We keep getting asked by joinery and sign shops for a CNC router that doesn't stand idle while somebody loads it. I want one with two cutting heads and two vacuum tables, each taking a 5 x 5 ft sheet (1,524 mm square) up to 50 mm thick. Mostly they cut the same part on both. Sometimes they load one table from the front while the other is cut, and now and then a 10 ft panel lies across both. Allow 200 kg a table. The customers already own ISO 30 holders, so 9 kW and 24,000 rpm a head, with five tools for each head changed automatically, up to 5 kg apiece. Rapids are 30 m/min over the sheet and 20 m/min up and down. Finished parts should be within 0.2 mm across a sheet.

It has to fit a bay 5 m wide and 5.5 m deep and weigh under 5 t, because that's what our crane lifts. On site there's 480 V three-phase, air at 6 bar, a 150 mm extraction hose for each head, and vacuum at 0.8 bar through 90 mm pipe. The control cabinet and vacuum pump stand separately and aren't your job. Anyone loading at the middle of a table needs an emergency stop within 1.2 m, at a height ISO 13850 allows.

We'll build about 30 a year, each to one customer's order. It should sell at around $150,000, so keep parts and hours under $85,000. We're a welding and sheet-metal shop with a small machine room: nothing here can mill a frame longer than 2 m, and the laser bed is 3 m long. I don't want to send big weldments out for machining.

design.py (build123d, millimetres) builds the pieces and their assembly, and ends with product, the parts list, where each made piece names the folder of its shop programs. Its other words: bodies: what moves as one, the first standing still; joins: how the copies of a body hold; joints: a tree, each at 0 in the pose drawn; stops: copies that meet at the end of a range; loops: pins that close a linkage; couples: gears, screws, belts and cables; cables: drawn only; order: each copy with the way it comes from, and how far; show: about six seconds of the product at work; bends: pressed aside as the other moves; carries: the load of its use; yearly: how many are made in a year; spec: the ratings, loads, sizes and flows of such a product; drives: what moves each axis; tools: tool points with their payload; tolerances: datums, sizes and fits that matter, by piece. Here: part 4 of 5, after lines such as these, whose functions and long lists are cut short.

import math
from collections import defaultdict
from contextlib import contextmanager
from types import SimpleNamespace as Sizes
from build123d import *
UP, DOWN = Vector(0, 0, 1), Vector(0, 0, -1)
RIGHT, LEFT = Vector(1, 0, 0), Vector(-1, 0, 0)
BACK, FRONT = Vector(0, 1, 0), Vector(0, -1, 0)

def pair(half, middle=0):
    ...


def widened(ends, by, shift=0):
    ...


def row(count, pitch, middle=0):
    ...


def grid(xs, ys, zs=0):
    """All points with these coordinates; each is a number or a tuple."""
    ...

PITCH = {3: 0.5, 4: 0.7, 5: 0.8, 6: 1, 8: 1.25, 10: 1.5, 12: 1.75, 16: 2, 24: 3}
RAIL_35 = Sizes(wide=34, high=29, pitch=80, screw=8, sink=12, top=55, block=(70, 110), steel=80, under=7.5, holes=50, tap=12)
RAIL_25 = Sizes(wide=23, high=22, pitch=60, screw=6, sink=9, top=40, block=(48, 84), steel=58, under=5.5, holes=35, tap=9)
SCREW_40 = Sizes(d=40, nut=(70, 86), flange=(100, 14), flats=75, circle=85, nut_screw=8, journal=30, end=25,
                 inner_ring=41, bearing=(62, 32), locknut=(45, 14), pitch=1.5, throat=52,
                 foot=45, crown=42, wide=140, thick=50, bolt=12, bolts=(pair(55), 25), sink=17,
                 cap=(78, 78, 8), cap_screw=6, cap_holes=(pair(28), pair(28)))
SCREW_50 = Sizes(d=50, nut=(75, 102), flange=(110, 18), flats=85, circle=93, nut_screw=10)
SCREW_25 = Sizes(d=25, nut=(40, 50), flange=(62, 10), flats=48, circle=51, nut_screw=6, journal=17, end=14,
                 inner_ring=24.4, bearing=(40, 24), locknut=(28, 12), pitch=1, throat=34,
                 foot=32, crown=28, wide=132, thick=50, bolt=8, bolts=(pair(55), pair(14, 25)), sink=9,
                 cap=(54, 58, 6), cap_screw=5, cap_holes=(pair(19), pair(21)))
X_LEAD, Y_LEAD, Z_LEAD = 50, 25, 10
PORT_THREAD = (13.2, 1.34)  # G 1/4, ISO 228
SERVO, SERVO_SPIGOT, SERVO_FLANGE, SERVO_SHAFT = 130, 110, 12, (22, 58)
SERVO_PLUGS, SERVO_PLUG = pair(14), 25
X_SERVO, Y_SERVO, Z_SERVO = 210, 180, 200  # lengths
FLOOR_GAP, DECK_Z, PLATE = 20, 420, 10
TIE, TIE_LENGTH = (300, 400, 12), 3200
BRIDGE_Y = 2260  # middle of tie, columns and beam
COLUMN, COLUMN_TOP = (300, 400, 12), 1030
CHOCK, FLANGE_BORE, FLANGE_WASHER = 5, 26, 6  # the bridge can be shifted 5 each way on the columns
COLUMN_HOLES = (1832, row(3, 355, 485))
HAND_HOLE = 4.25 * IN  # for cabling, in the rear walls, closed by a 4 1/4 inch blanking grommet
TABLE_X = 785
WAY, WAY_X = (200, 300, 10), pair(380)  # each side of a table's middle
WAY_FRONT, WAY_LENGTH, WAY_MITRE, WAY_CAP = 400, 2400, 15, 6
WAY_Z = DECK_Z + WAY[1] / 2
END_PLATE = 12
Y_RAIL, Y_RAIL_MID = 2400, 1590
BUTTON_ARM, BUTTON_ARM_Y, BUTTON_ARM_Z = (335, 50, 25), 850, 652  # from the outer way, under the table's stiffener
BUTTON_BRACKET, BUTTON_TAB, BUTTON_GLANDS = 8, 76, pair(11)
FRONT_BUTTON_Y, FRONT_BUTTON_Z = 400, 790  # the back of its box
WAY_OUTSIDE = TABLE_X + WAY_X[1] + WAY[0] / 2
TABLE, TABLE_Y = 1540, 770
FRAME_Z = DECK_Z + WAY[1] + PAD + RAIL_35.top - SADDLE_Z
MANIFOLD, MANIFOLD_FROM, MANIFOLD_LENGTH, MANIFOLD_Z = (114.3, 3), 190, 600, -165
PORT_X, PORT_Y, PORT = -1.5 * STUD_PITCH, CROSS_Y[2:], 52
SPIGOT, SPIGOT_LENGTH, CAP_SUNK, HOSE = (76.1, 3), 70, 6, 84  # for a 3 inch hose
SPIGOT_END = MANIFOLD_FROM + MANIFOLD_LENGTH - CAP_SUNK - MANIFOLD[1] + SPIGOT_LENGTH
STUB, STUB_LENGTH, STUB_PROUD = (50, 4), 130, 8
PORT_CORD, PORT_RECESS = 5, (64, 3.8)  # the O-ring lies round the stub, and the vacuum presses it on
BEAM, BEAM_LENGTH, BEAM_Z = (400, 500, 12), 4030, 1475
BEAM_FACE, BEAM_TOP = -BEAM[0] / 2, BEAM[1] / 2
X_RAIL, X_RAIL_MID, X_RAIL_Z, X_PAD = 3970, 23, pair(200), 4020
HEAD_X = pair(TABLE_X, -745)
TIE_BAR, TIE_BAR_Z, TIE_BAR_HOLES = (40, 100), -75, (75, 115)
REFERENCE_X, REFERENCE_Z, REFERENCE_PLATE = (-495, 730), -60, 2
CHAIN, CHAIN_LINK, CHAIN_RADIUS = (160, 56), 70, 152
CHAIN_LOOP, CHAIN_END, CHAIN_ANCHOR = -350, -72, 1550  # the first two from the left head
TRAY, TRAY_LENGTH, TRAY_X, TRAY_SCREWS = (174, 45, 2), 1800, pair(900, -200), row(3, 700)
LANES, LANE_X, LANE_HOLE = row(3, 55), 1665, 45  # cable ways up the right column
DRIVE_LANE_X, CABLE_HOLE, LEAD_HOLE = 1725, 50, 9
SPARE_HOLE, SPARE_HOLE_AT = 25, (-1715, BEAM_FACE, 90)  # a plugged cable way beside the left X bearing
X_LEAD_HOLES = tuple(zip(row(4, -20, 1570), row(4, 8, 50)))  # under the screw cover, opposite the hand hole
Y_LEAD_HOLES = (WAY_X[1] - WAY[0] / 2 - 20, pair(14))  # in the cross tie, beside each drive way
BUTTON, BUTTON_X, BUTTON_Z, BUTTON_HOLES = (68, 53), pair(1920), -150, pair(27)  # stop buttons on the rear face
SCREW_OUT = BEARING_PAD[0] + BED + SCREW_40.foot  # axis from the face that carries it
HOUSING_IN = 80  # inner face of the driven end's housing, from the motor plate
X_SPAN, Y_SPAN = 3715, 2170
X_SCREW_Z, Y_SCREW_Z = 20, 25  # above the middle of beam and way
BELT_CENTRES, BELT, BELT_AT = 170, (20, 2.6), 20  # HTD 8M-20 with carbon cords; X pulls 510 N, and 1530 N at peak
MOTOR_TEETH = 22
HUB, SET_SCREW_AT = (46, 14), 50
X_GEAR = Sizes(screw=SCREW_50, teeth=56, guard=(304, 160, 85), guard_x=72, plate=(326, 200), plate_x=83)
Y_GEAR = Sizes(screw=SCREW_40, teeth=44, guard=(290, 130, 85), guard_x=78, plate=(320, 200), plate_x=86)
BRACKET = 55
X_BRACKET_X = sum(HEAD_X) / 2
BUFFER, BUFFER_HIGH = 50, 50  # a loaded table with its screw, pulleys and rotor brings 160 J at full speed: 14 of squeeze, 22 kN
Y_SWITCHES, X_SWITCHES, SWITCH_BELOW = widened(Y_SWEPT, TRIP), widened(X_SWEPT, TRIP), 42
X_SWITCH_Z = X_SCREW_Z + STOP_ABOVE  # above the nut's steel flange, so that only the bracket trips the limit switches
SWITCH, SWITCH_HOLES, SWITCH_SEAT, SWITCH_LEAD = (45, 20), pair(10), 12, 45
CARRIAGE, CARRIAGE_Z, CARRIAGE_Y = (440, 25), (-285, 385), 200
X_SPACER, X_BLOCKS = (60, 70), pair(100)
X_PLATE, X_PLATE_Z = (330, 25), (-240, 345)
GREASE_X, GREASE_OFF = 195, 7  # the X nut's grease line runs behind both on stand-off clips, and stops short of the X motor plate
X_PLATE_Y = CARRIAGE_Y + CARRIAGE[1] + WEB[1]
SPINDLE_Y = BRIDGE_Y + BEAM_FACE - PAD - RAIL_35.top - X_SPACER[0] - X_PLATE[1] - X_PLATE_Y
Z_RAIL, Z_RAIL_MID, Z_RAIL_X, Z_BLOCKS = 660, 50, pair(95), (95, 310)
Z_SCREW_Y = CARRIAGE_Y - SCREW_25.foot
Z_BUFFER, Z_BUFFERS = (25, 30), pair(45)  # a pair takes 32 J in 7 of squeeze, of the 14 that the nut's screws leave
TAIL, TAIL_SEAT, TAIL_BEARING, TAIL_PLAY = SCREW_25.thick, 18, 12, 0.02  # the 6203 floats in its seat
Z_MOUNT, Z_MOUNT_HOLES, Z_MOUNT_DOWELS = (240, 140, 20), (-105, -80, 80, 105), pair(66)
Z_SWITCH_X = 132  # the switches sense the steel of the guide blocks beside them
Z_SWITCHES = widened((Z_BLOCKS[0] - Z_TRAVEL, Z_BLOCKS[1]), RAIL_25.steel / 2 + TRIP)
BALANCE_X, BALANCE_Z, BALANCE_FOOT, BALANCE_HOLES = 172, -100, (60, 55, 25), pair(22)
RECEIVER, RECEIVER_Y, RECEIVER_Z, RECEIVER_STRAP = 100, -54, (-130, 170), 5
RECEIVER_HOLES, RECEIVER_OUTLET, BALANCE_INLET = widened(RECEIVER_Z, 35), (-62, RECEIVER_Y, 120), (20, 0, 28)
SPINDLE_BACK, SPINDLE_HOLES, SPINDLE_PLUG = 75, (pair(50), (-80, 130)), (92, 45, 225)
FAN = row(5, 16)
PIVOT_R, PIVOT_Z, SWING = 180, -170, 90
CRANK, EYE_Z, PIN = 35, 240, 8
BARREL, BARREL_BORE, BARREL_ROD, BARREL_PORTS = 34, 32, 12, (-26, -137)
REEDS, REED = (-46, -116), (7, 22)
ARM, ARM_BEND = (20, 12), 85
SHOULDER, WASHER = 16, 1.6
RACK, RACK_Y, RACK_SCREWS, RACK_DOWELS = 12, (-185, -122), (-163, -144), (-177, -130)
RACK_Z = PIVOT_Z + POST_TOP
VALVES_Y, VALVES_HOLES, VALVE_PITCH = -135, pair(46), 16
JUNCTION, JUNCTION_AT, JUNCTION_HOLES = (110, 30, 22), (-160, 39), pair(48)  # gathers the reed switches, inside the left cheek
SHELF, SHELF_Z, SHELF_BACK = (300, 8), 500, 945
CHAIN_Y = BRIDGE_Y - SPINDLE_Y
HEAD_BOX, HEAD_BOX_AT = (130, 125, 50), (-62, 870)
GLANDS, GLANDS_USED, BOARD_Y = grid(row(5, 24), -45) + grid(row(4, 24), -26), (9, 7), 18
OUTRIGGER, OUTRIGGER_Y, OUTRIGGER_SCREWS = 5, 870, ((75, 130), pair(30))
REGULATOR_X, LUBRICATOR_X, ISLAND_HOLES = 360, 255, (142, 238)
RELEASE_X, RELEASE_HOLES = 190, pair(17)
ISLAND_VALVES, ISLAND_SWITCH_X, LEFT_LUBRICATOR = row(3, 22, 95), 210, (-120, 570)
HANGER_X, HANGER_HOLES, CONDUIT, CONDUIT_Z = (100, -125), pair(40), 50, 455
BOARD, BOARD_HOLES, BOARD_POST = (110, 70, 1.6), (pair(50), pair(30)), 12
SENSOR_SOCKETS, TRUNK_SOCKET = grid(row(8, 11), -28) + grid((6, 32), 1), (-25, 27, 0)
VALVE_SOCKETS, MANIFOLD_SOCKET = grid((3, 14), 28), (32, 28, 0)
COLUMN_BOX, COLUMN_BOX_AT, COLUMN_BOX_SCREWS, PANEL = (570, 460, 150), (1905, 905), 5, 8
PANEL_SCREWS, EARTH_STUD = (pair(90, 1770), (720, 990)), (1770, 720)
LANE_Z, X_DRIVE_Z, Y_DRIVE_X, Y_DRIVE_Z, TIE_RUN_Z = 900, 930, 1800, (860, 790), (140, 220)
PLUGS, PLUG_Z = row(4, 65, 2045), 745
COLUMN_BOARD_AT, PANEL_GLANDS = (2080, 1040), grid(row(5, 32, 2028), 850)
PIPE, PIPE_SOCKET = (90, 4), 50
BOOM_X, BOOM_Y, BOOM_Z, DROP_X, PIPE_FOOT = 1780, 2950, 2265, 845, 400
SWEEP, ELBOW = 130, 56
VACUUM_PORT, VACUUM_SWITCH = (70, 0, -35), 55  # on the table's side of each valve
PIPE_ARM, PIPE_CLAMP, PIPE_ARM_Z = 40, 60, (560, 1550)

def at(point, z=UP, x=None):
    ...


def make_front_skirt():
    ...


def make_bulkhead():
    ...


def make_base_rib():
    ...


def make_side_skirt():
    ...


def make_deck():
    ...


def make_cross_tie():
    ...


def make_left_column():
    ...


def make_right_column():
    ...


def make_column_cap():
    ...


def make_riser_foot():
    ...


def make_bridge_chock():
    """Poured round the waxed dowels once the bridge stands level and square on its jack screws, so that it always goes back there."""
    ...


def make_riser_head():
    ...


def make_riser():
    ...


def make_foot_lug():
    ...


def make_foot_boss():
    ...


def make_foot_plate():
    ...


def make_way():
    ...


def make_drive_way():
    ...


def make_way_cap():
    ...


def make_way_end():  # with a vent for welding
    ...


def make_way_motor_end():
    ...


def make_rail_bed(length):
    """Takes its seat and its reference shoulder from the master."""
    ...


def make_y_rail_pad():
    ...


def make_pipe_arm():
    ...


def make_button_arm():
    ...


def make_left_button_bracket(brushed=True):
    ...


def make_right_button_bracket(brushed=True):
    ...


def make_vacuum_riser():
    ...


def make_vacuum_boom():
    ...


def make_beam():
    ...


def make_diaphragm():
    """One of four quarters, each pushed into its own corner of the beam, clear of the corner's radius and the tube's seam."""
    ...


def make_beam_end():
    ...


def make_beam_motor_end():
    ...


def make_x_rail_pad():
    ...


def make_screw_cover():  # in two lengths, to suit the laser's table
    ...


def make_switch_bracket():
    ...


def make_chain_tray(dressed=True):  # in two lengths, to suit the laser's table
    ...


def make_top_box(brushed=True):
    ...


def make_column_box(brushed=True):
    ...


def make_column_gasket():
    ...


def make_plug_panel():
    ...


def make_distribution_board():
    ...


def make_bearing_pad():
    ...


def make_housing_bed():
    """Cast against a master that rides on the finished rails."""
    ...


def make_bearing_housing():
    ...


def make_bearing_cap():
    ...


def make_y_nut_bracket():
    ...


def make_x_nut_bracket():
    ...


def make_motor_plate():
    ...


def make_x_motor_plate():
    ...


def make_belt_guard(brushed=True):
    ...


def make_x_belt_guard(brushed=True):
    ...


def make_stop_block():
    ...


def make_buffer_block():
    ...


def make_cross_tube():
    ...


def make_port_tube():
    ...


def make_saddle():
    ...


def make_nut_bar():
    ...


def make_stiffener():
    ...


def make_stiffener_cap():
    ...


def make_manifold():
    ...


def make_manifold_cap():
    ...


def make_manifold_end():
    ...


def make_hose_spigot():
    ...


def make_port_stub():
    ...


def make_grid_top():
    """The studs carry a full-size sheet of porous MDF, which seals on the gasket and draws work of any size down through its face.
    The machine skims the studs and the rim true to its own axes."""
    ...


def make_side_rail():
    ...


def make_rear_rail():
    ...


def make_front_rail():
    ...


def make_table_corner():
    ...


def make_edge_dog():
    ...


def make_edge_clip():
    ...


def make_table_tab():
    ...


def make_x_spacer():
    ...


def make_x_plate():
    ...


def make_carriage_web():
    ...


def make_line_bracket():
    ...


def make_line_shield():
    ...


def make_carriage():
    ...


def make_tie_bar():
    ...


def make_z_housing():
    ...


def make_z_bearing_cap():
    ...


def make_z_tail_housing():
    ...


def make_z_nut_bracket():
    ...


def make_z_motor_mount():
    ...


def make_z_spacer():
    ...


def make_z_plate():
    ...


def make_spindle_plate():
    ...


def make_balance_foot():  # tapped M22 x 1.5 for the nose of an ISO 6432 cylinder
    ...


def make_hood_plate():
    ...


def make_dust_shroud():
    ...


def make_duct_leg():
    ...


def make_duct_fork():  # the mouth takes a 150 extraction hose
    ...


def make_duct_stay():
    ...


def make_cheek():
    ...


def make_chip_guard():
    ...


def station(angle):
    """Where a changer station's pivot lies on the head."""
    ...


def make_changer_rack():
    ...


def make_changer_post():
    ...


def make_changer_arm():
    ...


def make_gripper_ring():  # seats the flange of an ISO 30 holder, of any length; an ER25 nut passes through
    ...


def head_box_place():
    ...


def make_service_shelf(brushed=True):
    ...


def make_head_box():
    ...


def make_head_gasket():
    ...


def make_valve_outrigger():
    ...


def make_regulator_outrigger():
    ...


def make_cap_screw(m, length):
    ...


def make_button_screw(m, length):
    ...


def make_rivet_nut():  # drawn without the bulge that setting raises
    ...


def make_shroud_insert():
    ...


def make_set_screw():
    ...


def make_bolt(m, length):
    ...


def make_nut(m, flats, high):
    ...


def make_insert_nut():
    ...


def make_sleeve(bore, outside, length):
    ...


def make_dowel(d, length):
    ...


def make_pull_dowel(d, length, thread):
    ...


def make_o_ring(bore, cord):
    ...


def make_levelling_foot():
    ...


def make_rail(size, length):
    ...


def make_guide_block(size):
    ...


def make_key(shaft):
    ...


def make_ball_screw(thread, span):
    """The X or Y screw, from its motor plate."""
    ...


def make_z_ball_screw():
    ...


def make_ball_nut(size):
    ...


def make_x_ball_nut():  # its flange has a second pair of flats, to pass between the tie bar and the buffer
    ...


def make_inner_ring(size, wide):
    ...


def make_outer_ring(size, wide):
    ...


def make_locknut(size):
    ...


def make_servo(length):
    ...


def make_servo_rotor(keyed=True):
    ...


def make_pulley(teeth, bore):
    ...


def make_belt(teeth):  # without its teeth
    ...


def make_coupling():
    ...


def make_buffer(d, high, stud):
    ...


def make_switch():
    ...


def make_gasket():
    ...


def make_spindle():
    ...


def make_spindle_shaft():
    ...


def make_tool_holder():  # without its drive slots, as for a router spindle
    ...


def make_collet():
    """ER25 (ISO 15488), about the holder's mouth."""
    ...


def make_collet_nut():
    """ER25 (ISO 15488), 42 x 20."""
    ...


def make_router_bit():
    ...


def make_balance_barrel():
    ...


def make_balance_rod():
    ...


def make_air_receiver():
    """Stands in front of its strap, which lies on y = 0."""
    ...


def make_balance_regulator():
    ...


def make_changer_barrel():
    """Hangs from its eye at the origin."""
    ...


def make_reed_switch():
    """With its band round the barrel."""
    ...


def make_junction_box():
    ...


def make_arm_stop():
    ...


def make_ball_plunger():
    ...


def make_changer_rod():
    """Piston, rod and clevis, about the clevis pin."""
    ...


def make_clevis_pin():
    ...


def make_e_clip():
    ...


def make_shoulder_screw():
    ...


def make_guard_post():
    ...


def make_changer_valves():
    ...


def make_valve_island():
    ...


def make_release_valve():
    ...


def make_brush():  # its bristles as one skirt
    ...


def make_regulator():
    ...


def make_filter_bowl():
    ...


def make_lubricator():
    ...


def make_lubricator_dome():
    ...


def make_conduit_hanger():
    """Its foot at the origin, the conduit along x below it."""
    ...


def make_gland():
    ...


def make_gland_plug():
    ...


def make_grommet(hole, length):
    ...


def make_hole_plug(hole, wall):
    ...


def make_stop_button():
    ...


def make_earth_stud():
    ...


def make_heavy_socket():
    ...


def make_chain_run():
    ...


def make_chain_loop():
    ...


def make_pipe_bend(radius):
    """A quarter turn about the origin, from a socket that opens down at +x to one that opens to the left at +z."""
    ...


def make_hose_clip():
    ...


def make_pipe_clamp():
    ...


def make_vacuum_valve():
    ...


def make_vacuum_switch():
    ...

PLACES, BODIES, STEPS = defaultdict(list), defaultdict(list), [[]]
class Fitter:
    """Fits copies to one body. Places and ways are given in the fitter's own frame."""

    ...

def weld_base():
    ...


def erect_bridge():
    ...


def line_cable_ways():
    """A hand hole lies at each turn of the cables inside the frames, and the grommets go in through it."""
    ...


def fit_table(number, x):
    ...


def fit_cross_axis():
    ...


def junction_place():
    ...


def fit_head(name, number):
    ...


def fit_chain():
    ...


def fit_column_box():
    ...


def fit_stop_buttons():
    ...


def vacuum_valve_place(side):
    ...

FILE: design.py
def fit_vacuum_line(side):
    """Valve, riser and overhead pipe for one table, cemented together. The elbow points back, so that the hose hangs behind the table's sweep."""
    line, outlet = FRAME.within(at((0, BOOM_Y, 0), UP, side)), BACK * side.X
    x = side.X * BOOM_X
    clamps = FRAME.put("Pipe clamp", *[Pos(x, BOOM_Y, z) for z in PIPE_ARM_Z], way=BACK)
    riser = line.put("Vacuum riser", Pos(BOOM_X, 0, PIPE_FOOT), travel=1400, clamp=clamps)
    valve = FRAME.within(vacuum_valve_place(side))
    valve.put("Vacuum valve", way=DOWN, travel=100, glue=riser)
    valve.screw("Vacuum switch", [VACUUM_PORT], RIGHT)
    sweep_ = line.put("Pipe sweep", Pos(BOOM_X - SWEEP, 0, BOOM_Z - SWEEP), glue=riser)
    boom = line.put("Vacuum boom", at((BOOM_X - SWEEP, 0, BOOM_Z), LEFT), way=LEFT, glue=sweep_)
    mouth = Vector(DROP_X, 0, BOOM_Z) + outlet * ELBOW
    elbow = line.put("Pipe elbow", at(mouth + RIGHT * ELBOW, -outlet, LEFT), way=LEFT, glue=boom)
    line.screw("Hose cuff", [mouth], outlet, glue=elbow)


FRAME = Fitter("frame")
BRIDGE = FRAME.within(Pos(0, BRIDGE_Y, BEAM_Z))
X_DRIVE = BRIDGE.within(at((BEAM_LENGTH / 2 + END_PLATE, BEAM_FACE - SCREW_OUT, X_SCREW_Z), RIGHT, BACK))
HEADS = [Fitter("carriage", Pos(x, SPINDLE_Y, BEAM_Z)) for x in HEAD_X]
PANEL_Y = BRIDGE_Y + COLUMN[1] / 2

weld_base()
fit_table(1, -TABLE_X)
fit_table(2, TABLE_X)
erect_bridge()
line_cable_ways()
fit_cross_axis()
fit_head("left", 0)
fit_head("right", 1)
fit_chain()
fit_column_box()
fit_stop_buttons()
fit_vacuum_line(RIGHT)
fit_vacuum_line(LEFT)


# ================================================================ cables, air lines and hoses

CABLES = []
POWER, SIGNAL, PLAIN, EARTH = "orange rubber", "grey rubber", "black rubber", "green rubber"


def leg(fitter, *corners, radius=0):
    """Corners of a cable's way that are fast to the fitter's body."""
    return [(fitter.body, fitter.point(corner), radius) for corner in corners]


def headings(way):
    return [(b[1] - a[1]).normalized() for a, b in zip(way, way[1:])]


def beside(way, shift):
    """A way that runs parallel to another, starting shift away from it."""
    shift, ways = Vector(shift), headings(way)
    out = []
    for (body, point, radius), a, b in zip(way, ways[:1] + ways, ways + ways[-1:]):
        lag = shift.dot(b) / (1 + a.dot(b))
        out.append((body, point + shift - a * lag, radius))
        shift -= (a + b) * lag
    return out


def cable(d, finish, way):
    """Lays a cable along a way, each corner rounded to three and a half diameters or more."""
    ways = headings(way)
    room = [(b[1] - a[1]).length / 2 for a, b in zip(way, way[1:])]
    room[0], room[-1] = 2 * room[0], 2 * room[-1]
    through = [[*way[0][:2], ways[0]]]
    for k, (body, point, radius) in enumerate(way[1:-1]):
        a, b = ways[k:k + 2]
        cut = min(max(radius, 3.5 * d) * math.tan(math.radians(a.get_angle(b)) / 2), room[k] - 0.5, room[k + 1] - 0.5)
        through += [[body, point - a * cut, a], [body, point + b * cut, b]] if cut > 0.5 else [[body, point, b]]
    CABLES.append({"d": d, "finish": finish, "through": through + [[*way[-1][:2], ways[-1]]]})


IN_BOX = PANEL_Y + 115  # the cables' plane in the column box
UNDER_SHELF = SHELF_Z - 70  # their plane on a head


def from_socket(socket, x, z):
    """From a socket of the column box, across the box and into the column."""
    return leg(FRAME, (PLUGS[socket], PANEL_Y + 15, PLUG_Z), (PLUGS[socket], IN_BOX, PLUG_Z), (x, IN_BOX, z), radius=65)


def to_board(socket, x, z):
    """From a hole of the panel to a socket of the column's board."""
    bx, bz = COLUMN_BOARD_AT[0] - socket[0], COLUMN_BOARD_AT[1] + socket[1]
    return leg(FRAME, (x, PANEL_Y + 60, z), (bx, PANEL_Y + 60, bz), (bx, PANEL_Y + BOARD_POST + BOARD[2], bz))


def wire_y_axes():
    plugs_y = WAY_FRONT + WAY_LENGTH + END_PLATE - Y_SERVO - SERVO_PLUG
    z = WAY_Z + Y_SCREW_Z
    for k, x in enumerate(pair(TABLE_X, WAY_X[1])):
        low, high = TIE_RUN_Z[k], Y_DRIVE_Z[k]
        trunk = leg(FRAME, (x, BRIDGE_Y, z), (x, BRIDGE_Y, low), (Y_DRIVE_X, BRIDGE_Y, low), (Y_DRIVE_X, BRIDGE_Y, high), radius=70)
        way = leg(FRAME, (x, plugs_y, z)) + trunk + from_socket(3, Y_DRIVE_X, high)[::-1]
        cable(12, POWER, beside(way, (SERVO_PLUGS[0], 0, 0)))
        cable(8, SIGNAL, beside(way, (SERVO_PLUGS[1], 0, 0)))
        face, drop, level = x - WAY[0] / 2 - 4, x - WAY_X[1] + Y_LEAD_HOLES[0], z - SWITCH_BELOW
        inside = leg(FRAME, (drop, BRIDGE_Y, DECK_Z + 30), (drop, BRIDGE_Y, low)) + trunk[2:] + leg(FRAME, (Y_DRIVE_X, PANEL_Y, high))
        for n, (y, shift) in enumerate(zip(widened(Y_SWITCHES, -SWITCH[0] / 2), Y_LEAD_HOLES[1])):  # along the way's side
            rest = beside(inside, (0, shift, 0))
            lead = leg(FRAME, (face, y, level), (face, BRIDGE_Y + shift, level), (face, BRIDGE_Y + shift, DECK_Z + 70))
            cable(4, PLAIN, lead + rest[:-1] + to_board(SENSOR_SOCKETS[2 * k + n], rest[-1][1].X, rest[-1][1].Z))


def wire_x_axis():
    plugs = X_DRIVE.point((BELT_CENTRES, 0, -X_SERVO - SERVO_PLUG))
    drop = leg(FRAME, (DRIVE_LANE_X, BRIDGE_Y, BEAM_Z - 140), (DRIVE_LANE_X, BRIDGE_Y, X_DRIVE_Z), radius=60)
    way = leg(FRAME, plugs, (DRIVE_LANE_X, plugs.Y, plugs.Z)) + drop + from_socket(2, DRIVE_LANE_X, X_DRIVE_Z)[::-1]
    cable(12, POWER, beside(way, (0, SERVO_PLUGS[0], 0)))
    cable(8, SIGNAL, beside(way, (0, SERVO_PLUGS[1], 0)))
    switches = [(Vector(x, 0, X_SWITCH_Z), RIGHT) for x in X_SWITCHES] + [(Vector(x, 0, REFERENCE_Z), UP) for x in REFERENCE_X]
    face = BEAM_FACE - 6
    for n, ((middle, along), (x, z), shift) in enumerate(zip(switches, X_LEAD_HOLES, grid(pair(14), pair(5)))):  # under the screw cover
        plug, turn = (middle + BACK * face + along * reach for reach in (SWITCH[0] / 2, SWITCH_LEAD))
        rest = beside(leg(BRIDGE, (DRIVE_LANE_X, 0, z)) + drop[1:] + leg(FRAME, (DRIVE_LANE_X, PANEL_Y, X_DRIVE_Z)), shift)
        lead = leg(BRIDGE, plug, turn, (turn.X + 30, face, z), (x - 50, face, z), (x - 30, face - 10, z), (x, face - 10, z), (x, shift[1], z))
        cable(4, PLAIN, lead + rest[:-1] + to_board(SENSOR_SOCKETS[4 + n], rest[-1][1].X, rest[-1][1].Z))
    cable(6, PLAIN, leg(FRAME, (PLUGS[2], PANEL_Y + 15, PLUG_Z + 32)) + to_board(TRUNK_SOCKET, PLUGS[2], PLUG_Z + 32))


def wire_earth():
    x, z = EARTH_STUD
    for plug in PLUGS:
        cable(4, EARTH, leg(FRAME, (plug, PANEL_Y + 15, z), (plug, PANEL_Y + 60, z), (x, PANEL_Y + 60, z), (x, PANEL_Y + PANEL + 25, z)))


def to_front_button(side, lane=0):
    """From behind the cross tie along the outer way, the arm and the bracket, through a gland into a front button's box."""
    wall, bracket = WAY_OUTSIDE + 4, WAY_OUTSIDE + BUTTON_ARM[0]
    outside, gland = bracket + BUTTON_BRACKET + 10, bracket + BUTTON_TAB - BUTTON[0] / 2 + BUTTON_GLANDS[lane]
    shift = pair(4)[lane]
    tie, arm, z = BRIDGE_Y + TIE[0] / 2 + 8 + shift, BUTTON_ARM_Y + BUTTON_ARM[1] / 2, BUTTON_ARM_Z + shift
    corners = [(wall, tie, DECK_Z - 40), (wall, tie, z), (wall, arm + 4, z), (outside, arm + 30, z), (outside, BUTTON_ARM_Y - 15 + shift, z),
               (outside, BUTTON_ARM_Y - 70 + shift, FRONT_BUTTON_Z + shift), (outside, FRONT_BUTTON_Y + 150, FRONT_BUTTON_Z + shift),
               (gland, FRONT_BUTTON_Y + 60, FRONT_BUTTON_Z), (gland, FRONT_BUTTON_Y, FRONT_BUTTON_Z)]
    return leg(FRAME, *[(side.X * x, y, z) for x, y, z in corners])


def wire_stop_buttons():
    """All four buttons lie in series in one two-channel loop, which socket 3 takes to the safety relay:
    right rear, left rear, left front, right front."""
    y, half = 10 - BEAM_FACE, BUTTON[0] / 2
    cable(6, PLAIN, leg(BRIDGE, *grid(widened(BUTTON_X, -half), y, BUTTON_Z - 15)))
    x, z, _ = PANEL_GLANDS[0]
    under, front, pin = BEAM_Z - BEAM_TOP - 35, PANEL_Y - 60, PLUG_Z + 20
    lead = leg(BRIDGE, (BUTTON_X[1], y, BUTTON_Z - half)) + leg(FRAME, (BUTTON_X[1], BRIDGE_Y + y, under), (x, front, under), (x, front, z))
    cable(6, PLAIN, lead + leg(FRAME, (x, PANEL_Y + 80, z), (PLUGS[2], PANEL_Y + 80, pin), (PLUGS[2], PANEL_Y + 15, pin)))
    onward, x = to_front_button(LEFT, 1), -COLUMN_HOLES[0]
    turn = onward[0][1]
    down = leg(FRAME, (BUTTON_X[0], BRIDGE_Y + y, under), *grid(x, BRIDGE_Y + y, (COLUMN_TOP, turn.Z)),
               (40 - TIE_LENGTH / 2, BRIDGE_Y + y, turn.Z), (100 - TIE_LENGTH / 2, turn.Y, turn.Z))  # behind the left column
    cable(6, PLAIN, leg(BRIDGE, (BUTTON_X[0], y, BUTTON_Z - half)) + down + onward)
    cable(6, PLAIN, to_front_button(LEFT)[::-1] + to_front_button(RIGHT))


def pipe_vacuum():
    """Each hose, 3.2 m long, is held by its two cuffs alone. It hangs in a free bight behind its table, which pushes the bight
    1 m back over the stroke; it bends to no less than 320 radius, and stays clear of the table's edge and the floor."""
    for k, side in enumerate((LEFT, RIGHT)):
        table = Fitter(f"table {k + 1}", Pos(side.X * TABLE_X, TABLE_Y, FRAME_Z))
        cuff, mouth = Vector(side.X * DROP_X, BOOM_Y + ELBOW + PIPE_SOCKET, BOOM_Z), table.point((PORT_X, SPIGOT_END, MANIFOLD_Z))
        shoulder, belly = cuff + (0, 260, -110), mouth + (0.8 * (cuff.X - mouth.X), 900, 0)
        lie = [["frame", cuff, BACK], ["frame", shoulder, (BACK + DOWN).normalized()],
               [table.body, belly, (mouth - belly).normalized()], [table.body, mouth, FRONT]]
        CABLES.append({"d": HOSE, "finish": "#d9d6dc plastic", "through": lie})

        valve = FRAME.within(vacuum_valve_place(side))
        plug = Vector(VACUUM_PORT) + RIGHT * VACUUM_SWITCH
        leads = ((leg(valve, (0, 170, -55)), VALVE_SOCKETS[k]), (leg(valve, plug, plug + RIGHT * 25), SENSOR_SOCKETS[8 + k]))
        for gland, (lead, socket) in enumerate(leads, 1 + 2 * k):
            x, z, _ = PANEL_GLANDS[gland]
            start, y = lead[-1][1], PANEL_Y + 30 + 15 * k
            way = leg(FRAME, (start.X, y, start.Z), (x, y, start.Z), (x, PANEL_Y - 60, start.Z), (x, PANEL_Y - 60, z))
            cable(4, PLAIN, lead + way + to_board(socket, x, z))


def through_chain(socket, lane):
    """From a socket up the column, through the beam and along the chain to the left head."""
    y, z = BRIDGE_Y + lane, LANE_Z + lane
    low = BEAM_TOP + TRAY[2] + CHAIN[1] / 2
    turn = CHAIN_RADIUS - CHAIN[1] / 2
    return (from_socket(socket, LANE_X, z) + leg(FRAME, (LANE_X, y, z), (LANE_X + 6, y, BEAM_Z + low), radius=40)
            + leg(HEADS[0], *grid(CHAIN_LOOP - turn, CHAIN_Y + lane, (low, low + 2 * turn)), radius=2 * turn))


def arch():
    """The conduit's way from the left head to the right one."""
    y = CHAIN_Y + LANES[2]
    return leg(HEADS[0], (150, y, CONDUIT_Z), (730, y, 830), radius=175) + leg(HEADS[1], (-195, y, CONDUIT_Z), radius=175)


def to_head_board(head, gland, socket):
    """From under the shelf through a gland to a socket of the head's board."""
    x, y, _ = GLANDS[gland]
    foot = (socket[0], BOARD_Y + socket[1])
    return leg(head.within(head_box_place()), (x, y, UNDER_SHELF - SHELF_Z), (x, y, 38), (*foot, 38), (*foot, BOARD_POST - SHELF[1] + BOARD[2]))


def under_shelf(head, x, gland, socket):
    """Back along the head at x, and across to a gland."""
    return leg(head, (x, HEAD_BOX_AT[1] + GLANDS[gland][0], UNDER_SHELF)) + to_head_board(head, gland, socket)


# The conduit loop over each head, which gives the spindle's cable its slack: the part that stays, and the part that goes with Z
Z_LOOPS = (([(100, 480, 540), (45, 380, 660), (-40, 270, 780), (-20, 150, 850)], [(70, 25, 870), (120, 35, 800), (125, 45, 680)]),
           ([(130, 300, 530), (150, 190, 590)], [(375, 145, 700), (285, 90, 825), (128, 45, 785), (128, 45, 620)]))


def wire_changer(head, name):
    """The ten reed switches' leads run in one bundle across the cylinders' fronts to the junction box."""
    middle, out = EYE_Z + sum(REEDS) / 2, CRANK + (BARREL + REED[0]) / 2
    junction = head.within(junction_place())
    bundle = leg(junction, *grid(-JUNCTION[0] / 2 - 30, (35, 0), JUNCTION[2] / 2), (-JUNCTION[0] / 2, 0, JUNCTION[2] / 2))
    for k, angle in enumerate(FAN, 1):
        post = head.within(station(angle))
        bundle = leg(post, (75, -25, middle - 15)) + bundle
        for end in widened(REEDS[::-1], -REED[1] / 2, EYE_Z):
            cable(3, PLAIN, leg(post.on(f"{name} tool {k} cylinder"), (out, 0, end), (out, 0, middle)) + bundle)
    for gland, along in ((5, 15), (6, 25)):  # all parked, and one swung in
        lead = leg(junction, *grid(along, (-JUNCTION[1] / 2, -70), JUNCTION[2] / 2)) + leg(head, (-205, 90, UNDER_SHELF))
        cable(4, SIGNAL, lead + under_shelf(head, -205, gland, SENSOR_SOCKETS[gland]))

def wire_head(name, number):
    head = HEADS[number]
    slide = head.on(f"{name} slide")
    lane = LANES[2 * number]
    y, z = CHAIN_Y + lane, SHELF_Z + CHAIN[1] / 2
    trunk = through_chain(number, lane)
    if number:
        trunk += leg(HEADS[0], (-52, y, z), (33, y, CONDUIT_Z)) + arch() + leg(head, (-60, y, CONDUIT_Z), (25, y, z))
    trunk += leg(head, (125, y, z), (125, y - 100, z), radius=55)
    spindle, power, encoder, signals = (beside(trunk, (dx, 0, dz)) for dx, dz in ((-8, -7), (8, -7), (-8, 8), (8, 8)))
    plugs_z = CARRIAGE_Z[1] + Z_MOUNT[2] + Z_SERVO + SERVO_PLUG
    for d, finish, way, x in ((12, POWER, power, SERVO_PLUGS[0]), (8, SIGNAL, encoder, SERVO_PLUGS[1])):
        cable(d, finish, way + leg(head, (x, 290, z), (x, 290, plugs_z + 60), (x, Z_SCREW_Y, plugs_z + 60), (x, Z_SCREW_Y, plugs_z)))
    cable(6, PLAIN, signals + leg(head, (175, 500, z), (175, 500, UNDER_SHELF)) + under_shelf(head, 175, 0, TRUNK_SOCKET))

    plug = Vector(SPINDLE_PLUG)
    loop = leg(head, *Z_LOOPS[number][0], radius=100) + leg(slide, *Z_LOOPS[number][1], (150, plug.Y, 420), radius=100)
    cable(14, PLAIN, spindle + loop + leg(slide, (150, plug.Y, plug.Z), plug))
    cable(24, PLAIN, loop)

    for gland, (level, x) in enumerate(zip(Z_SWITCHES, pair(3, Z_SWITCH_X)), 1):
        end, face = level + SWITCH[0] / 2, CARRIAGE_Y - 9
        round_upper = [(x, face, 230), (x, face - 25, 280), (x, face - 25, UNDER_SHELF)] if level < 0 else [(x, face, UNDER_SHELF)]
        lead = leg(head, (x, face, end), *round_upper, (x + 35, 240, UNDER_SHELF))
        cable(4, PLAIN, lead + under_shelf(head, x + 35, gland, SENSOR_SOCKETS[2 * gland]))
    wire_changer(head, name)
    valves_z = RACK_Z + RACK + 10
    to_valves = [(205, 60, UNDER_SHELF), (205, VALVES_Y, valves_z + 20), (150, VALVES_Y, valves_z), (52, VALVES_Y, valves_z)]
    lead = leg(head, *[(-px, py, pz) for px, py, pz in reversed(to_valves)])
    cable(6, PLAIN, lead + under_shelf(head, -205, 3, MANIFOLD_SOCKET))

    # Air, from the valve island on the left head and from the regulator on the right one
    port = (200, OUTRIGGER_Y - 22, SHELF_Z + 22) if number == 0 else (REGULATOR_X, OUTRIGGER_Y - 25, SHELF_Z - 16)
    feed = leg(head, port, (port[0], 800, port[2]), (205, 600, SHELF_Z - 20), (205, 260, UNDER_SHELF))
    cable(6, PLAIN, feed + leg(head, *to_valves))
    inlet = BALANCE_Z + BALANCE_FOOT[2] + 13
    tank = head.within(Pos(0, X_PLATE_Y, 0))
    supply, outlet = Vector(BALANCE_INLET) + (0, RECEIVER_Y, RECEIVER_Z[1]), Vector(RECEIVER_OUTLET)
    cable(6, PLAIN, feed[:-1] + leg(tank, *grid((205, 60), RECEIVER_Y, UNDER_SHELF), (60, RECEIVER_Y, supply.Z), supply))
    stored = leg(tank, outlet, *grid(-95, RECEIVER_Y, (outlet.Z, UNDER_SHELF)))
    for x in pair(BALANCE_X):
        cable(8, PLAIN, stored + leg(head, *grid(x, (270, 100), UNDER_SHELF), (x, 100, inlet), (x, Z_SCREW_Y - 26, inlet)))
    valve = (ISLAND_VALVES[2], OUTRIGGER_Y - 22) if number == 0 else (RELEASE_X, OUTRIGGER_Y - 11)  # works the drawbar
    release = leg(head, (*valve, SHELF_Z + 18), (valve[0], 600, SHELF_Z + 18))
    cable(6, PLAIN, release + loop + leg(slide, (150, plug.Y, plug.Z - 12), plug + DOWN * 12))
    for k, (angle, x) in enumerate(zip(FAN, row(5, VALVE_PITCH)), 1):
        post = head.within(station(angle))
        for port_z, out, level in zip(BARREL_PORTS, (82, 88), (valves_z + 20, valves_z + 35)):
            lead = leg(head, (x, VALVES_Y - 18, level), (x, VALVES_Y - 45, level)) + leg(post, (out, 0, level - PIVOT_Z))
            cable(4, PLAIN, lead + leg(post.on(f"{name} tool {k} cylinder"), (out, 0, EYE_Z + port_z), (CRANK + 32, 0, EYE_Z + port_z)))


def pipe_air():
    left, right = HEADS
    y, z = CHAIN_Y + LANES[2], SHELF_Z + CHAIN[1] / 2
    cable(10, PLAIN, through_chain(2, 0) + leg(left, (85, CHAIN_Y, z), (85, OUTRIGGER_Y - 22, z)))
    onward = leg(left, (60, OUTRIGGER_Y, z), (35, OUTRIGGER_Y, z), (10, y, z), (10, y, CONDUIT_Z)) + arch()
    cable(6, PLAIN, onward + leg(right, (200, y, CONDUIT_Z), (290, OUTRIGGER_Y, SHELF_Z - 16), (REGULATOR_X - 50, OUTRIGGER_Y, SHELF_Z - 16)))
    cable(CONDUIT, PLAIN, leg(left, (HANGER_X[0] - 15, y, CONDUIT_Z)) + arch() + leg(right, (HANGER_X[1] + 15, y, CONDUIT_Z)))
    island = ((ISLAND_VALVES[1], 8, VALVE_SOCKETS[0]), (ISLAND_VALVES[2], 4, VALVE_SOCKETS[1]), (ISLAND_SWITCH_X, 7, SENSOR_SOCKETS[7]))
    for x, gland, socket in island:  # dump valve, release valve, pressure switch
        lead = leg(left, (x, OUTRIGGER_Y + 22, z), *grid(x, SHELF_BACK + 10, (z, UNDER_SHELF)))
        cable(4, PLAIN, lead + to_head_board(left, gland, socket))

    # The right spindle's release valve: its air, and its coil
    outlet, inlet = Vector(REGULATOR_X, OUTRIGGER_Y + 25, SHELF_Z - 16), Vector(RELEASE_X, OUTRIGGER_Y + 11, SHELF_Z + 18)
    cable(6, PLAIN, leg(right, outlet, outlet + BACK * 30, inlet + BACK * 44, inlet))
    coil = inlet + UP * 25
    lead = leg(right, coil, (RELEASE_X, SHELF_BACK, coil.Z), (RELEASE_X, SHELF_BACK, UNDER_SHELF))
    cable(4, PLAIN, lead + to_head_board(right, 4, VALVE_SOCKETS[1]))


def pipe_grease():
    """To the X nut, which the screw cover hides, and to the guide block under the chain; the others are greased by gun."""
    left, right = HEADS
    x, y = X_BRACKET_X + (BRACKET + SCREW_50.flange[1]) / 2 - HEAD_X[1], CHAIN_Y + BEAM_FACE - SCREW_OUT
    low, tied = TIE_BAR_Z - 35, X_PLATE_Y + GREASE_OFF
    down = [(LUBRICATOR_X, OUTRIGGER_Y - 10, SHELF_Z + 30), (GREASE_X, tied, SHELF_Z + 30)] + grid(GREASE_X, (tied, y), low)
    cable(4, PLAIN, leg(right, *down, (x, y, low), (x, y, X_SCREW_Z - SCREW_50.flats / 2)))
    (x, y), edge = LEFT_LUBRICATOR, -SHELF[0] / 2 - 10
    nipple = Vector(X_BLOCKS[0] - 47, X_PLATE_Y + X_PLATE[1] + X_SPACER[0] + 10, X_RAIL_Z[1] + RAIL_35.block[0] / 2 - 1)
    cable(4, PLAIN, leg(left, *grid((x - 10, edge), y, SHELF_Z + 30), (edge, nipple.Y, SHELF_Z + 30), (edge, nipple.Y, nipple.Z + 90), nipple))


wire_y_axes()
wire_x_axis()
wire_earth()
wire_stop_buttons()
wire_head("left", 0)
wire_head("right", 1)
pipe_air()
pipe_grease()
pipe_vacuum()


# ================================================================ the product


def copies(piece, shape):
    return [place * shape for place in PLACES[piece]]


if __name__ == "__main__":
    assembly = Compound(children=[
        *copies("Front skirt", make_front_skirt()),  # Front skirt
        *copies("Bulkhead", make_bulkhead()),  # Bulkhead
        *copies("Base rib", make_base_rib()),  # Base rib
        *copies("Side skirt", make_side_skirt()),  # Side skirt
        *copies("Deck", make_deck()),  # Deck
        *copies("Cross tie", make_cross_tie()),  # Cross tie
        *copies("Left column", make_left_column()),  # Left column
        *copies("Right column", make_right_column()),  # Right column
        *copies("Column cap", make_column_cap()),  # Column cap
        *copies("Riser foot", make_riser_foot()),  # Riser foot
        *copies("Riser head", make_riser_head()),  # Riser head
        *copies("Riser", make_riser()),  # Riser
        *copies("Foot lug", make_foot_lug()),  # Foot lug
        *copies("Foot boss", make_foot_boss()),  # Foot boss
        *copies("Foot plate", make_foot_plate()),  # Foot plate
        *copies("Way", make_way()),  # Way
        *copies("Drive way", make_drive_way()),  # Drive way
        *copies("Way cap", make_way_cap()),  # Way cap
        *copies("Way end", make_way_end()),  # Way end
        *copies("Way motor end", make_way_motor_end()),  # Way motor end
        *copies("Y rail pad", make_y_rail_pad()),  # Y rail pad
        *copies("Pipe arm", make_pipe_arm()),  # Pipe arm
        *copies("Button arm", make_button_arm()),  # Button arm
        *copies("Left button bracket", make_left_button_bracket()),  # Left button bracket
        *copies("Right button bracket", make_right_button_bracket()),  # Right button bracket
        *copies("Bearing pad", make_bearing_pad()),  # Bearing pad
        *copies("Buffer block", make_buffer_block()),  # Buffer block
        *copies("Beam", make_beam()),  # Beam
        *copies("Diaphragm", make_diaphragm()),  # Diaphragm
        *copies("Beam end", make_beam_end()),  # Beam end
        *copies("Beam motor end", make_beam_motor_end()),  # Beam motor end
        *copies("X rail pad", make_x_rail_pad()),  # X rail pad
        *copies("Plug panel", make_plug_panel()),  # Plug panel
        *copies("Cross tube", make_cross_tube()),  # Cross tube
        *copies("Port tube", make_port_tube()),  # Port tube
        *copies("Saddle", make_saddle()),  # Saddle
        *copies("Nut bar", make_nut_bar()),  # Nut bar
        *copies("Stiffener", make_stiffener()),  # Stiffener
        *copies("Stiffener cap", make_stiffener_cap()),  # Stiffener cap
        *copies("Manifold", make_manifold()),  # Manifold
        *copies("Manifold cap", make_manifold_cap()),  # Manifold cap
        *copies("Manifold end", make_manifold_end()),  # Manifold end
        *copies("Hose spigot", make_hose_spigot()),  # Hose spigot
        *copies("Port stub", make_port_stub()),  # Port stub
        *copies("Tie bar", make_tie_bar()),  # Tie bar
        *copies("Motor plate", make_motor_plate()),  # Motor plate
        *copies("X motor plate", make_x_motor_plate()),  # X motor plate
        *copies("Switch bracket", make_switch_bracket()),  # Switch bracket
        *copies("Service shelf", make_service_shelf()),  # Service shelf
        *copies("Valve outrigger", make_valve_outrigger()),  # Valve outrigger
        *copies("Regulator outrigger", make_regulator_outrigger()),  # Regulator outrigger
        *copies("Edge dog", make_edge_dog()),  # Edge dog
        *copies("Bearing housing", make_bearing_housing()),  # Bearing housing
        *copies("Bearing cap", make_bearing_cap()),  # Bearing cap
        *copies("Stop block", make_stop_block()),  # Stop block
        *copies("Z housing", make_z_housing()),  # Z housing
        *copies("Z bearing cap", make_z_bearing_cap()),  # Z bearing cap
        *copies("Z tail housing", make_z_tail_housing()),  # Z tail housing
        *copies("Table tab", make_table_tab()),  # Table tab
        *copies("Edge clip", make_edge_clip()),  # Edge clip
        *copies("Chain tray", make_chain_tray()),  # Chain tray
        *copies("Top box", make_top_box()),  # Top box
        *copies("Belt guard", make_belt_guard()),  # Belt guard
        *copies("X belt guard", make_x_belt_guard()),  # X belt guard
        *copies("Head box", make_head_box()),  # Head box
        *copies("Line bracket", make_line_bracket()),  # Line bracket
        *copies("Line shield", make_line_shield()),  # Line shield
        *copies("Column box", make_column_box()),  # Column box
        *copies("Screw cover", make_screw_cover()),  # Screw cover
        *copies("Y nut bracket", make_y_nut_bracket()),  # Y nut bracket
        *copies("X nut bracket", make_x_nut_bracket()),  # X nut bracket
        *copies("X spacer", make_x_spacer()),  # X spacer
        *copies("X plate", make_x_plate()),  # X plate
        *copies("Carriage web", make_carriage_web()),  # Carriage web
        *copies("Carriage", make_carriage()),  # Carriage
        *copies("Z nut bracket", make_z_nut_bracket()),  # Z nut bracket
        *copies("Z motor mount", make_z_motor_mount()),  # Z motor mount
        *copies("Z spacer", make_z_spacer()),  # Z spacer
        *copies("Z plate", make_z_plate()),  # Z plate
        *copies("Spindle plate", make_spindle_plate()),  # Spindle plate
        *copies("Balance foot", make_balance_foot()),  # Balance foot
        *copies("Hood plate", make_hood_plate()),  # Hood plate
        *copies("Duct leg", make_duct_leg()),  # Duct leg
        *copies("Duct stay", make_duct_stay()),  # Duct stay
        *copies("Cheek", make_cheek()),  # Cheek
        *copies("Changer rack", make_changer_rack()),  # Changer rack
        *copies("Changer post", make_changer_post()),  # Changer post
        *copies("Gripper ring", make_gripper_ring()),  # Gripper ring
        *copies("Grid top", make_grid_top()),  # Grid top
        *copies("Changer arm", make_changer_arm()),  # Changer arm
        *copies("Side rail", make_side_rail()),  # Side rail
        *copies("Rear rail", make_rear_rail()),  # Rear rail
        *copies("Front rail", make_front_rail()),  # Front rail
        *copies("Table corner", make_table_corner()),  # Table corner
        *copies("Dust shroud", make_dust_shroud()),  # Dust shroud
        *copies("Duct fork", make_duct_fork()),  # Duct fork
        *copies("Vacuum riser", make_vacuum_riser()),  # Vacuum riser
        *copies("Vacuum boom", make_vacuum_boom()),  # Vacuum boom
        *copies("Chip guard", make_chip_guard()),  # Chip guard
        *copies("Column gasket", make_column_gasket()),  # Column gasket
        *copies("Head gasket", make_head_gasket()),  # Head gasket
        *copies("Distribution board", make_distribution_board()),  # Distribution board
        *copies("Y rail bed", make_rail_bed(Y_RAIL)),  # Y rail bed
        *copies("X rail bed", make_rail_bed(X_RAIL)),  # X rail bed
        *copies("Housing bed", make_housing_bed()),  # Housing bed
        *copies("Bridge chock", make_bridge_chock()),  # Bridge chock
        *copies("Y rail", make_rail(RAIL_35, Y_RAIL)),  # Y rail
        *copies("X rail", make_rail(RAIL_35, X_RAIL)),  # X rail
        *copies("Z rail", make_rail(RAIL_25, Z_RAIL)),  # Z rail
        *copies("Guide block 35", make_guide_block(RAIL_35)),  # Guide block 35
        *copies("Guide block 25", make_guide_block(RAIL_25)),  # Guide block 25
        *copies("Y ball screw", make_ball_screw(SCREW_40, Y_SPAN)),  # Y ball screw
        *copies("Y ball nut", make_ball_nut(SCREW_40)),  # Y ball nut
        *copies("X ball screw", make_ball_screw(SCREW_50, X_SPAN)),  # X ball screw
        *copies("X ball nut", make_x_ball_nut()),  # X ball nut
        *copies("Z ball screw", make_z_ball_screw()),  # Z ball screw
        *copies("Z ball nut", make_ball_nut(SCREW_25)),  # Z ball nut
        *copies("Bearing 7206 outer", make_outer_ring(SCREW_40, SCREW_40.bearing[1])),  # Bearing 7206 outer
        *copies("Bearing 7206 inner", make_inner_ring(SCREW_40, SCREW_40.bearing[1])),  # Bearing 7206 inner
        *copies("Bearing 7203 outer", make_outer_ring(SCREW_25, SCREW_25.bearing[1])),  # Bearing 7203 outer
        *copies("Bearing 7203 inner", make_inner_ring(SCREW_25, SCREW_25.bearing[1])),  # Bearing 7203 inner
        *copies("Bearing 6203 outer", make_outer_ring(SCREW_25, TAIL_BEARING)),  # Bearing 6203 outer
        *copies("Bearing 6203 inner", make_inner_ring(SCREW_25, TAIL_BEARING)),  # Bearing 6203 inner
        *copies("Locknut M30", make_locknut(SCREW_40)),  # Locknut M30
        *copies("Locknut M17", make_locknut(SCREW_25)),  # Locknut M17
        *copies("Shaft seal", make_sleeve(SCREW_40.d, SCREW_40.throat, 7)),  # Shaft seal
        *copies("Y servo", make_servo(Y_SERVO)),  # Y servo
        *copies("Y servo rotor", make_servo_rotor()),  # Y servo rotor
        *copies("X servo", make_servo(X_SERVO)),  # X servo
        *copies("X servo rotor", make_servo_rotor()),  # X servo rotor
        *copies("Z servo", make_servo(Z_SERVO)),  # Z servo
        *copies("Z servo rotor", make_servo_rotor(keyed=False)),  # Z servo rotor
        *copies("Screw pulley", make_pulley(Y_GEAR.teeth, SCREW_40.end)),  # Screw pulley
        *copies("X screw pulley", make_pulley(X_GEAR.teeth, SCREW_40.end)),  # X screw pulley
        *copies("Motor pulley", make_pulley(MOTOR_TEETH, SERVO_SHAFT[0])),  # Motor pulley
        *copies("Timing belt", make_belt(Y_GEAR.teeth)),  # Timing belt
        *copies("X timing belt", make_belt(X_GEAR.teeth)),  # X timing belt
        *copies("Coupling", make_coupling()),  # Coupling
        *copies("Buffer", make_buffer(BUFFER, BUFFER, 10)),  # Buffer
        *copies("Z buffer", make_buffer(*Z_BUFFER, 6)),  # Z buffer
        *copies("Proximity switch", make_switch()),  # Proximity switch
        *copies("Table gasket", make_gasket()),  # Table gasket
        *copies("Port seal", make_o_ring(STUB[0], PORT_CORD)),  # Port seal
        *copies("Ball plunger", make_ball_plunger()),  # Ball plunger
        *copies("Spindle", make_spindle()),  # Spindle
        *copies("Spindle shaft", make_spindle_shaft()),  # Spindle shaft
        *copies("Tool holder", make_tool_holder()),  # Tool holder
        *copies("Collet", make_collet()),  # Collet
        *copies("Collet nut", make_collet_nut()),  # Collet nut
        *copies("Screw key", make_key(SCREW_40.end)),  # Screw key
        *copies("Motor key", make_key(SERVO_SHAFT[0])),  # Motor key
        *copies("Set screw", make_set_screw()),  # Set screw
        *copies("Router bit", make_router_bit()),  # Router bit
        *copies("Balance barrel", make_balance_barrel()),  # Balance barrel
        *copies("Balance rod", make_balance_rod()),  # Balance rod
        *copies("Air receiver", make_air_receiver()),  # Air receiver
        *copies("Balance regulator", make_balance_regulator()),  # Balance regulator
        *copies("Changer barrel", make_changer_barrel()),  # Changer barrel
        *copies("Changer rod", make_changer_rod()),  # Changer rod
        *copies("Reed switch", make_reed_switch()),  # Reed switch
        *copies("Junction box", make_junction_box()),  # Junction box
        *copies("Arm stop", make_arm_stop()),  # Arm stop
        *copies("Clevis pin", make_clevis_pin()),  # Clevis pin
        *copies("E clip", make_e_clip()),  # E clip
        *copies("Shoulder screw", make_shoulder_screw()),  # Shoulder screw
        *copies("Arm bush", make_sleeve(PIN, PIN + 2, ARM[1])),  # Arm bush
        *copies("Pivot washer", make_sleeve(8.4, 16, WASHER)),  # Pivot washer
        *copies("Wave washer", make_sleeve(8.4, 16, 0.5)),  # Wave washer
        *copies("Bonded seal", make_sleeve(6.7, 10, 1)),  # Bonded seal
        *copies("Brush", make_brush()),  # Brush
        *copies("Shroud insert", make_shroud_insert()),  # Shroud insert
        *copies("Rivet nut", make_rivet_nut()),  # Rivet nut
        *copies("Release valve", make_release_valve()),  # Release valve
        *copies("Hose cuff", make_sleeve(SPIGOT[0], PIPE[0], PIPE_SOCKET)),  # Hose cuff
        *copies("Hose clip", make_hose_clip()),  # Hose clip
        *copies("Guard post", make_guard_post()),  # Guard post
        *copies("Changer valves", make_changer_valves()),  # Changer valves
        *copies("Valve island", make_valve_island()),  # Valve island
        *copies("Filter regulator", make_regulator()),  # Filter regulator
        *copies("Filter bowl", make_filter_bowl()),  # Filter bowl
        *copies("Panel nut", make_nut(30, 36, 7)),  # Panel nut
        *copies("Lubricator", make_lubricator()),  # Lubricator
        *copies("Lubricator dome", make_lubricator_dome()),  # Lubricator dome
        *copies("Conduit hanger", make_conduit_hanger()),  # Conduit hanger
        *copies("Cable gland", make_gland()),  # Cable gland
        *copies("Gland plug", make_gland_plug()),  # Gland plug
        *copies("Heavy socket", make_heavy_socket()),  # Heavy socket
        *copies("Lane grommet", make_grommet(LANE_HOLE, PANEL + COLUMN[2])),  # Lane grommet
        *copies("Drive grommet", make_grommet(CABLE_HOLE, PANEL + COLUMN[2])),  # Drive grommet
        *copies("Lead grommet", make_grommet(LEAD_HOLE, BEAM[2])),  # Lead grommet
        *copies("Hand hole plug", make_hole_plug(HAND_HOLE, TIE[2])),  # Hand hole plug
        *copies("Beam plug", make_hole_plug(SPARE_HOLE, BEAM[2])),  # Beam plug
        *copies("Earth stud", make_earth_stud()),  # Earth stud
        *copies("Guard washer", make_sleeve(6.4, 18, WASHER)),  # Guard washer
        *copies("Chain run", make_chain_run()),  # Chain run
        *copies("Chain loop", make_chain_loop()),  # Chain loop
        *copies("Pipe sweep", make_pipe_bend(SWEEP)),  # Pipe sweep
        *copies("Pipe elbow", make_pipe_bend(ELBOW)),  # Pipe elbow
        *copies("Pipe clamp", make_pipe_clamp()),  # Pipe clamp
        *copies("Vacuum valve", make_vacuum_valve()),  # Vacuum valve
        *copies("Vacuum switch", make_vacuum_switch()),  # Vacuum switch
        *copies("Stop button", make_stop_button()),  # Stop button
        *copies("Levelling foot", make_levelling_foot()),  # Levelling foot
        *copies("Board post", make_sleeve(3, 4.2, BOARD_POST)),  # Board post
        *copies("Dowel", make_dowel(8, 24)),  # Dowel
        *copies("Dowel 10x40", make_dowel(10, 40)),  # Dowel 10x40
        *copies("Pull dowel", make_pull_dowel(6, 20, 4)),  # Pull dowel
        *copies("Pull dowel 8x40", make_pull_dowel(8, 40, 5)),  # Pull dowel 8x40
        *copies("Bolt M6x30", make_bolt(6, 30)),  # Bolt M6x30
        *copies("Bolt M16x40", make_bolt(16, 40)),  # Bolt M16x40
        *copies("Bolt M16x50", make_bolt(16, 50)),  # Bolt M16x50
        *copies("Bridge washer", make_sleeve(17, 45, FLANGE_WASHER)),  # Bridge washer
        *copies("Nut M24", make_nut(24, 36, 12)),  # Nut M24
        *copies("Nut M10", make_insert_nut()),  # Nut M10
        *copies("Button screw M5x10", make_button_screw(5, 10)),  # Button screw M5x10
        *copies("Button screw M5x12", make_button_screw(5, 12)),  # Button screw M5x12
        *copies("Button screw M5x16", make_button_screw(5, 16)),  # Button screw M5x16
        *copies("Button screw M6x12", make_button_screw(6, 12)),  # Button screw M6x12
        *copies("Button screw M6x16", make_button_screw(6, 16)),  # Button screw M6x16
        *copies("Button screw M6x20", make_button_screw(6, 20)),  # Button screw M6x20
        *copies("Screw M3x6", make_cap_screw(3, 6)),  # Screw M3x6
        *copies("Screw M4x10", make_cap_screw(4, 10)),  # Screw M4x10
        *copies("Screw M4x20", make_cap_screw(4, 20)),  # Screw M4x20
        *copies("Screw M4x30", make_cap_screw(4, 30)),  # Screw M4x30
        *copies("Screw M5x16", make_cap_screw(5, 16)),  # Screw M5x16
        *copies("Screw M5x25", make_cap_screw(5, 25)),  # Screw M5x25
        *copies("Screw M5x40", make_cap_screw(5, 40)),  # Screw M5x40
        *copies("Screw M6x16", make_cap_screw(6, 16)),  # Screw M6x16
        *copies("Screw M6x20", make_cap_screw(6, 20)),  # Screw M6x20
        *copies("Screw M6x25", make_cap_screw(6, 25)),  # Screw M6x25
        *copies("Screw M6x35", make_cap_screw(6, 35)),  # Screw M6x35
        *copies("Screw M6x50", make_cap_screw(6, 50)),  # Screw M6x50
        *copies("Screw M6x70", make_cap_screw(6, 70)),  # Screw M6x70
        *copies("Screw M8x16", make_cap_screw(8, 16)),  # Screw M8x16
        *copies("Screw M8x25", make_cap_screw(8, 25)),  # Screw M8x25
        *copies("Screw M8x30", make_cap_screw(8, 30)),  # Screw M8x30
        *copies("Screw M8x35", make_cap_screw(8, 35)),  # Screw M8x35
        *copies("Screw M8x40", make_cap_screw(8, 40)),  # Screw M8x40
        *copies("Screw M8x60", make_cap_screw(8, 60)),  # Screw M8x60
        *copies("Screw M8x70", make_cap_screw(8, 70)),  # Screw M8x70
        *copies("Screw M8x80", make_cap_screw(8, 80)),  # Screw M8x80
        *copies("Screw M10x35", make_cap_screw(10, 35)),  # Screw M10x35
        *copies("Screw M10x40", make_cap_screw(10, 40)),  # Screw M10x40
        *copies("Screw M10x55", make_cap_screw(10, 55)),  # Screw M10x55
        *copies("Screw M10x60", make_cap_screw(10, 60)),  # Screw M10x60
        *copies("Screw M12x90", make_cap_screw(12, 90)),  # Screw M12x90
    ])

STEEL, SHEET_STEEL, ALUMINIUM = "mild steel S235", "steel DC01", "aluminium 6061-T6"
WHITE, BLACK = "white paint", "black paint"
X_BALL_SCREW, Y_BALL_SCREW, Z_BALL_SCREW = (f"ground ball screw {d} x {lead}, C5, with flanged nut" for d, lead in ((50, X_LEAD), (40, Y_LEAD), (25, Z_LEAD)))
X_MOTOR = "AC servo motor 400 V 3 kW, 14.3 Nm, 2000 rpm, absolute encoder, PTC thermal protector"
Y_MOTOR = "AC servo motor 400 V 2 kW, 6.4 Nm, 3000 rpm, absolute encoder, PTC thermal protector"
Z_MOTOR = "AC servo motor 400 V 1.5 kW, 7.2 Nm, 2000 rpm, absolute encoder, PTC thermal protector, spring-applied brake"
SPINDLE_MOTOR = "fan-cooled tool-changing spindle motor 380 V 9 kW, 24000 rpm, ISO 30, with drawbar clamp"
PAIR_7206 = "angular contact ball bearing pair 7206-B-2RS (30 x 62 x 32), sealed both sides, greased for life"
PAIR_7203 = "angular contact ball bearing pair 7203-B-2RS (17 x 40 x 24), sealed both sides, greased for life"
BALANCE_CYLINDER = "air cylinder ISO 6432, 25 bore x 400"
CHANGER_CYLINDER = ("round air cylinder, 32 bore x 75, with adjustable air cushions, 19 long, at both ends, rear end lock, "
                    "two reed switches, and eye and clevis for 8 mm pins")
AIR_FILTER, LUBRICATOR = "air filter-regulator, 10 bar", "spring-fed grease lubricator, 250 ml"
CABLE_CHAIN = "cable chain 160 x 56, pitch 70, with end brackets"
RESIN = "metal-filled epoxy casting resin for machine ways"


def made(material, finish, *names):
    return {name: {"folder": name.lower().replace(" ", "_"), "material": material, "finish": finish} for name in names}

def unit(name, grams, finish="steel", material="steel", **more):
    return {"bought": name, "grams": grams, "finish": finish, "material": material, **more}


def threads(male, d, points, way, length, pitch=None):
    return [{"male": male, "d": d, "pitch": pitch or PITCH[d], "from": p, "to": Vector(p) + way * length} for p in points]


def block_threads(size):
    return threads(False, size.screw, grid(pair(size.holes / 2), pair(size.holes / 2), size.top), DOWN, size.tap)


def port_thread(male, point, way):
    return threads(male, PORT_THREAD[0], [point], way, 10, PORT_THREAD[1])


def hub_thread(bore):
    return threads(False, 6, [(0, -HUB[0] / 2, SET_SCREW_AT - BELT_AT + 1)], BACK, (HUB[0] - bore) / 2)


def locknut_threads(span):
    start = SCREW_40.thick - 3
    return (threads(True, 30, [(0, 0, start - HOUSING_IN)], UP, 19, 1.5)
            + threads(True, 30, [(0, 0, -start - HOUSING_IN - span)], DOWN, 19, 1.5))


def both(part, value):
    return {f"{side} {part}": value for side in ("left", "right")}


def tables(value):
    return {"table 1": value, "table 2": value}


product = {
    "name": "Dual-head, dual-table CNC router",
    "yearly": 30,
    "pieces": {
        **made(STEEL, WHITE, "Front skirt", "Bulkhead", "Base rib", "Side skirt", "Deck", "Cross tie", "Left column", "Right column",
               "Column cap", "Riser foot", "Riser head", "Riser", "Foot lug", "Foot boss", "Foot plate", "Way", "Drive way", "Way cap",
               "Way end", "Way motor end", "Y rail pad", "Pipe arm", "Bearing pad", "Beam", "Diaphragm", "Beam end", "Beam motor end",
               "X rail pad", "Plug panel", "Cross tube", "Port tube", "Saddle", "Nut bar", "Stiffener", "Stiffener cap", "Manifold",
               "Manifold cap", "Manifold end", "Hose spigot", "Port stub", "Buffer block"),
        **made(STEEL, BLACK, "Tie bar", "Motor plate", "Switch bracket", "Service shelf", "Valve outrigger", "Regulator outrigger",
               "Edge dog"),
        **made(STEEL, "blackened steel", "Bearing housing", "Bearing cap", "Stop block", "Z housing", "Z bearing cap", "Z tail housing"),
        **made(STEEL, "#e3d52a paint", "Table tab"),
        **made(STEEL, "zinc steel", "Edge clip"),
        **made(SHEET_STEEL, BLACK, "Chain tray", "Top box", "Belt guard", "Head box", "Line bracket", "Line shield"),
        **made(SHEET_STEEL, WHITE, "Column box"),
        **made(SHEET_STEEL, "#cfd0cc paint", "Screw cover"),
        **made(ALUMINIUM, BLACK, "Y nut bracket", "X nut bracket", "X spacer", "X plate", "Carriage web", "Carriage", "Z nut bracket",
               "Z motor mount", "Z spacer", "Z plate", "Spindle plate", "Balance foot", "Hood plate", "Duct leg", "Duct stay", "Cheek",
               "Changer rack", "Changer post", "Gripper ring"),
        **made(ALUMINIUM, "aluminium", "Grid top", "Changer arm"),
        **made("aluminium 6063-T6", "aluminium", "Side rail", "Rear rail", "Front rail"),
        **made("acetal (POM)", "black plastic", "Table corner"),
        **made("PA12", "black plastic", "Dust shroud"),
        **made("PVC", "black plastic", "Duct fork"),
        **made("PVC", "white plastic", "Vacuum riser", "Vacuum boom"),
        **made("PC", "clear", "Chip guard"),
        **made("FR4", "green plastic", "Distribution board"),
        **made("foam", "black rubber", "Column gasket", "Head gasket"),
        **made(STEEL, BLACK, "X motor plate"),
        **made(SHEET_STEEL, BLACK, "X belt guard"),
        **made(STEEL, WHITE, "Button arm", "Left button bracket", "Right button bracket"),
        "Y rail bed": unit(RESIN, 1000, "grey plastic", "epoxy resin"),
        "X rail bed": unit(RESIN, 1660, "grey plastic", "epoxy resin"),
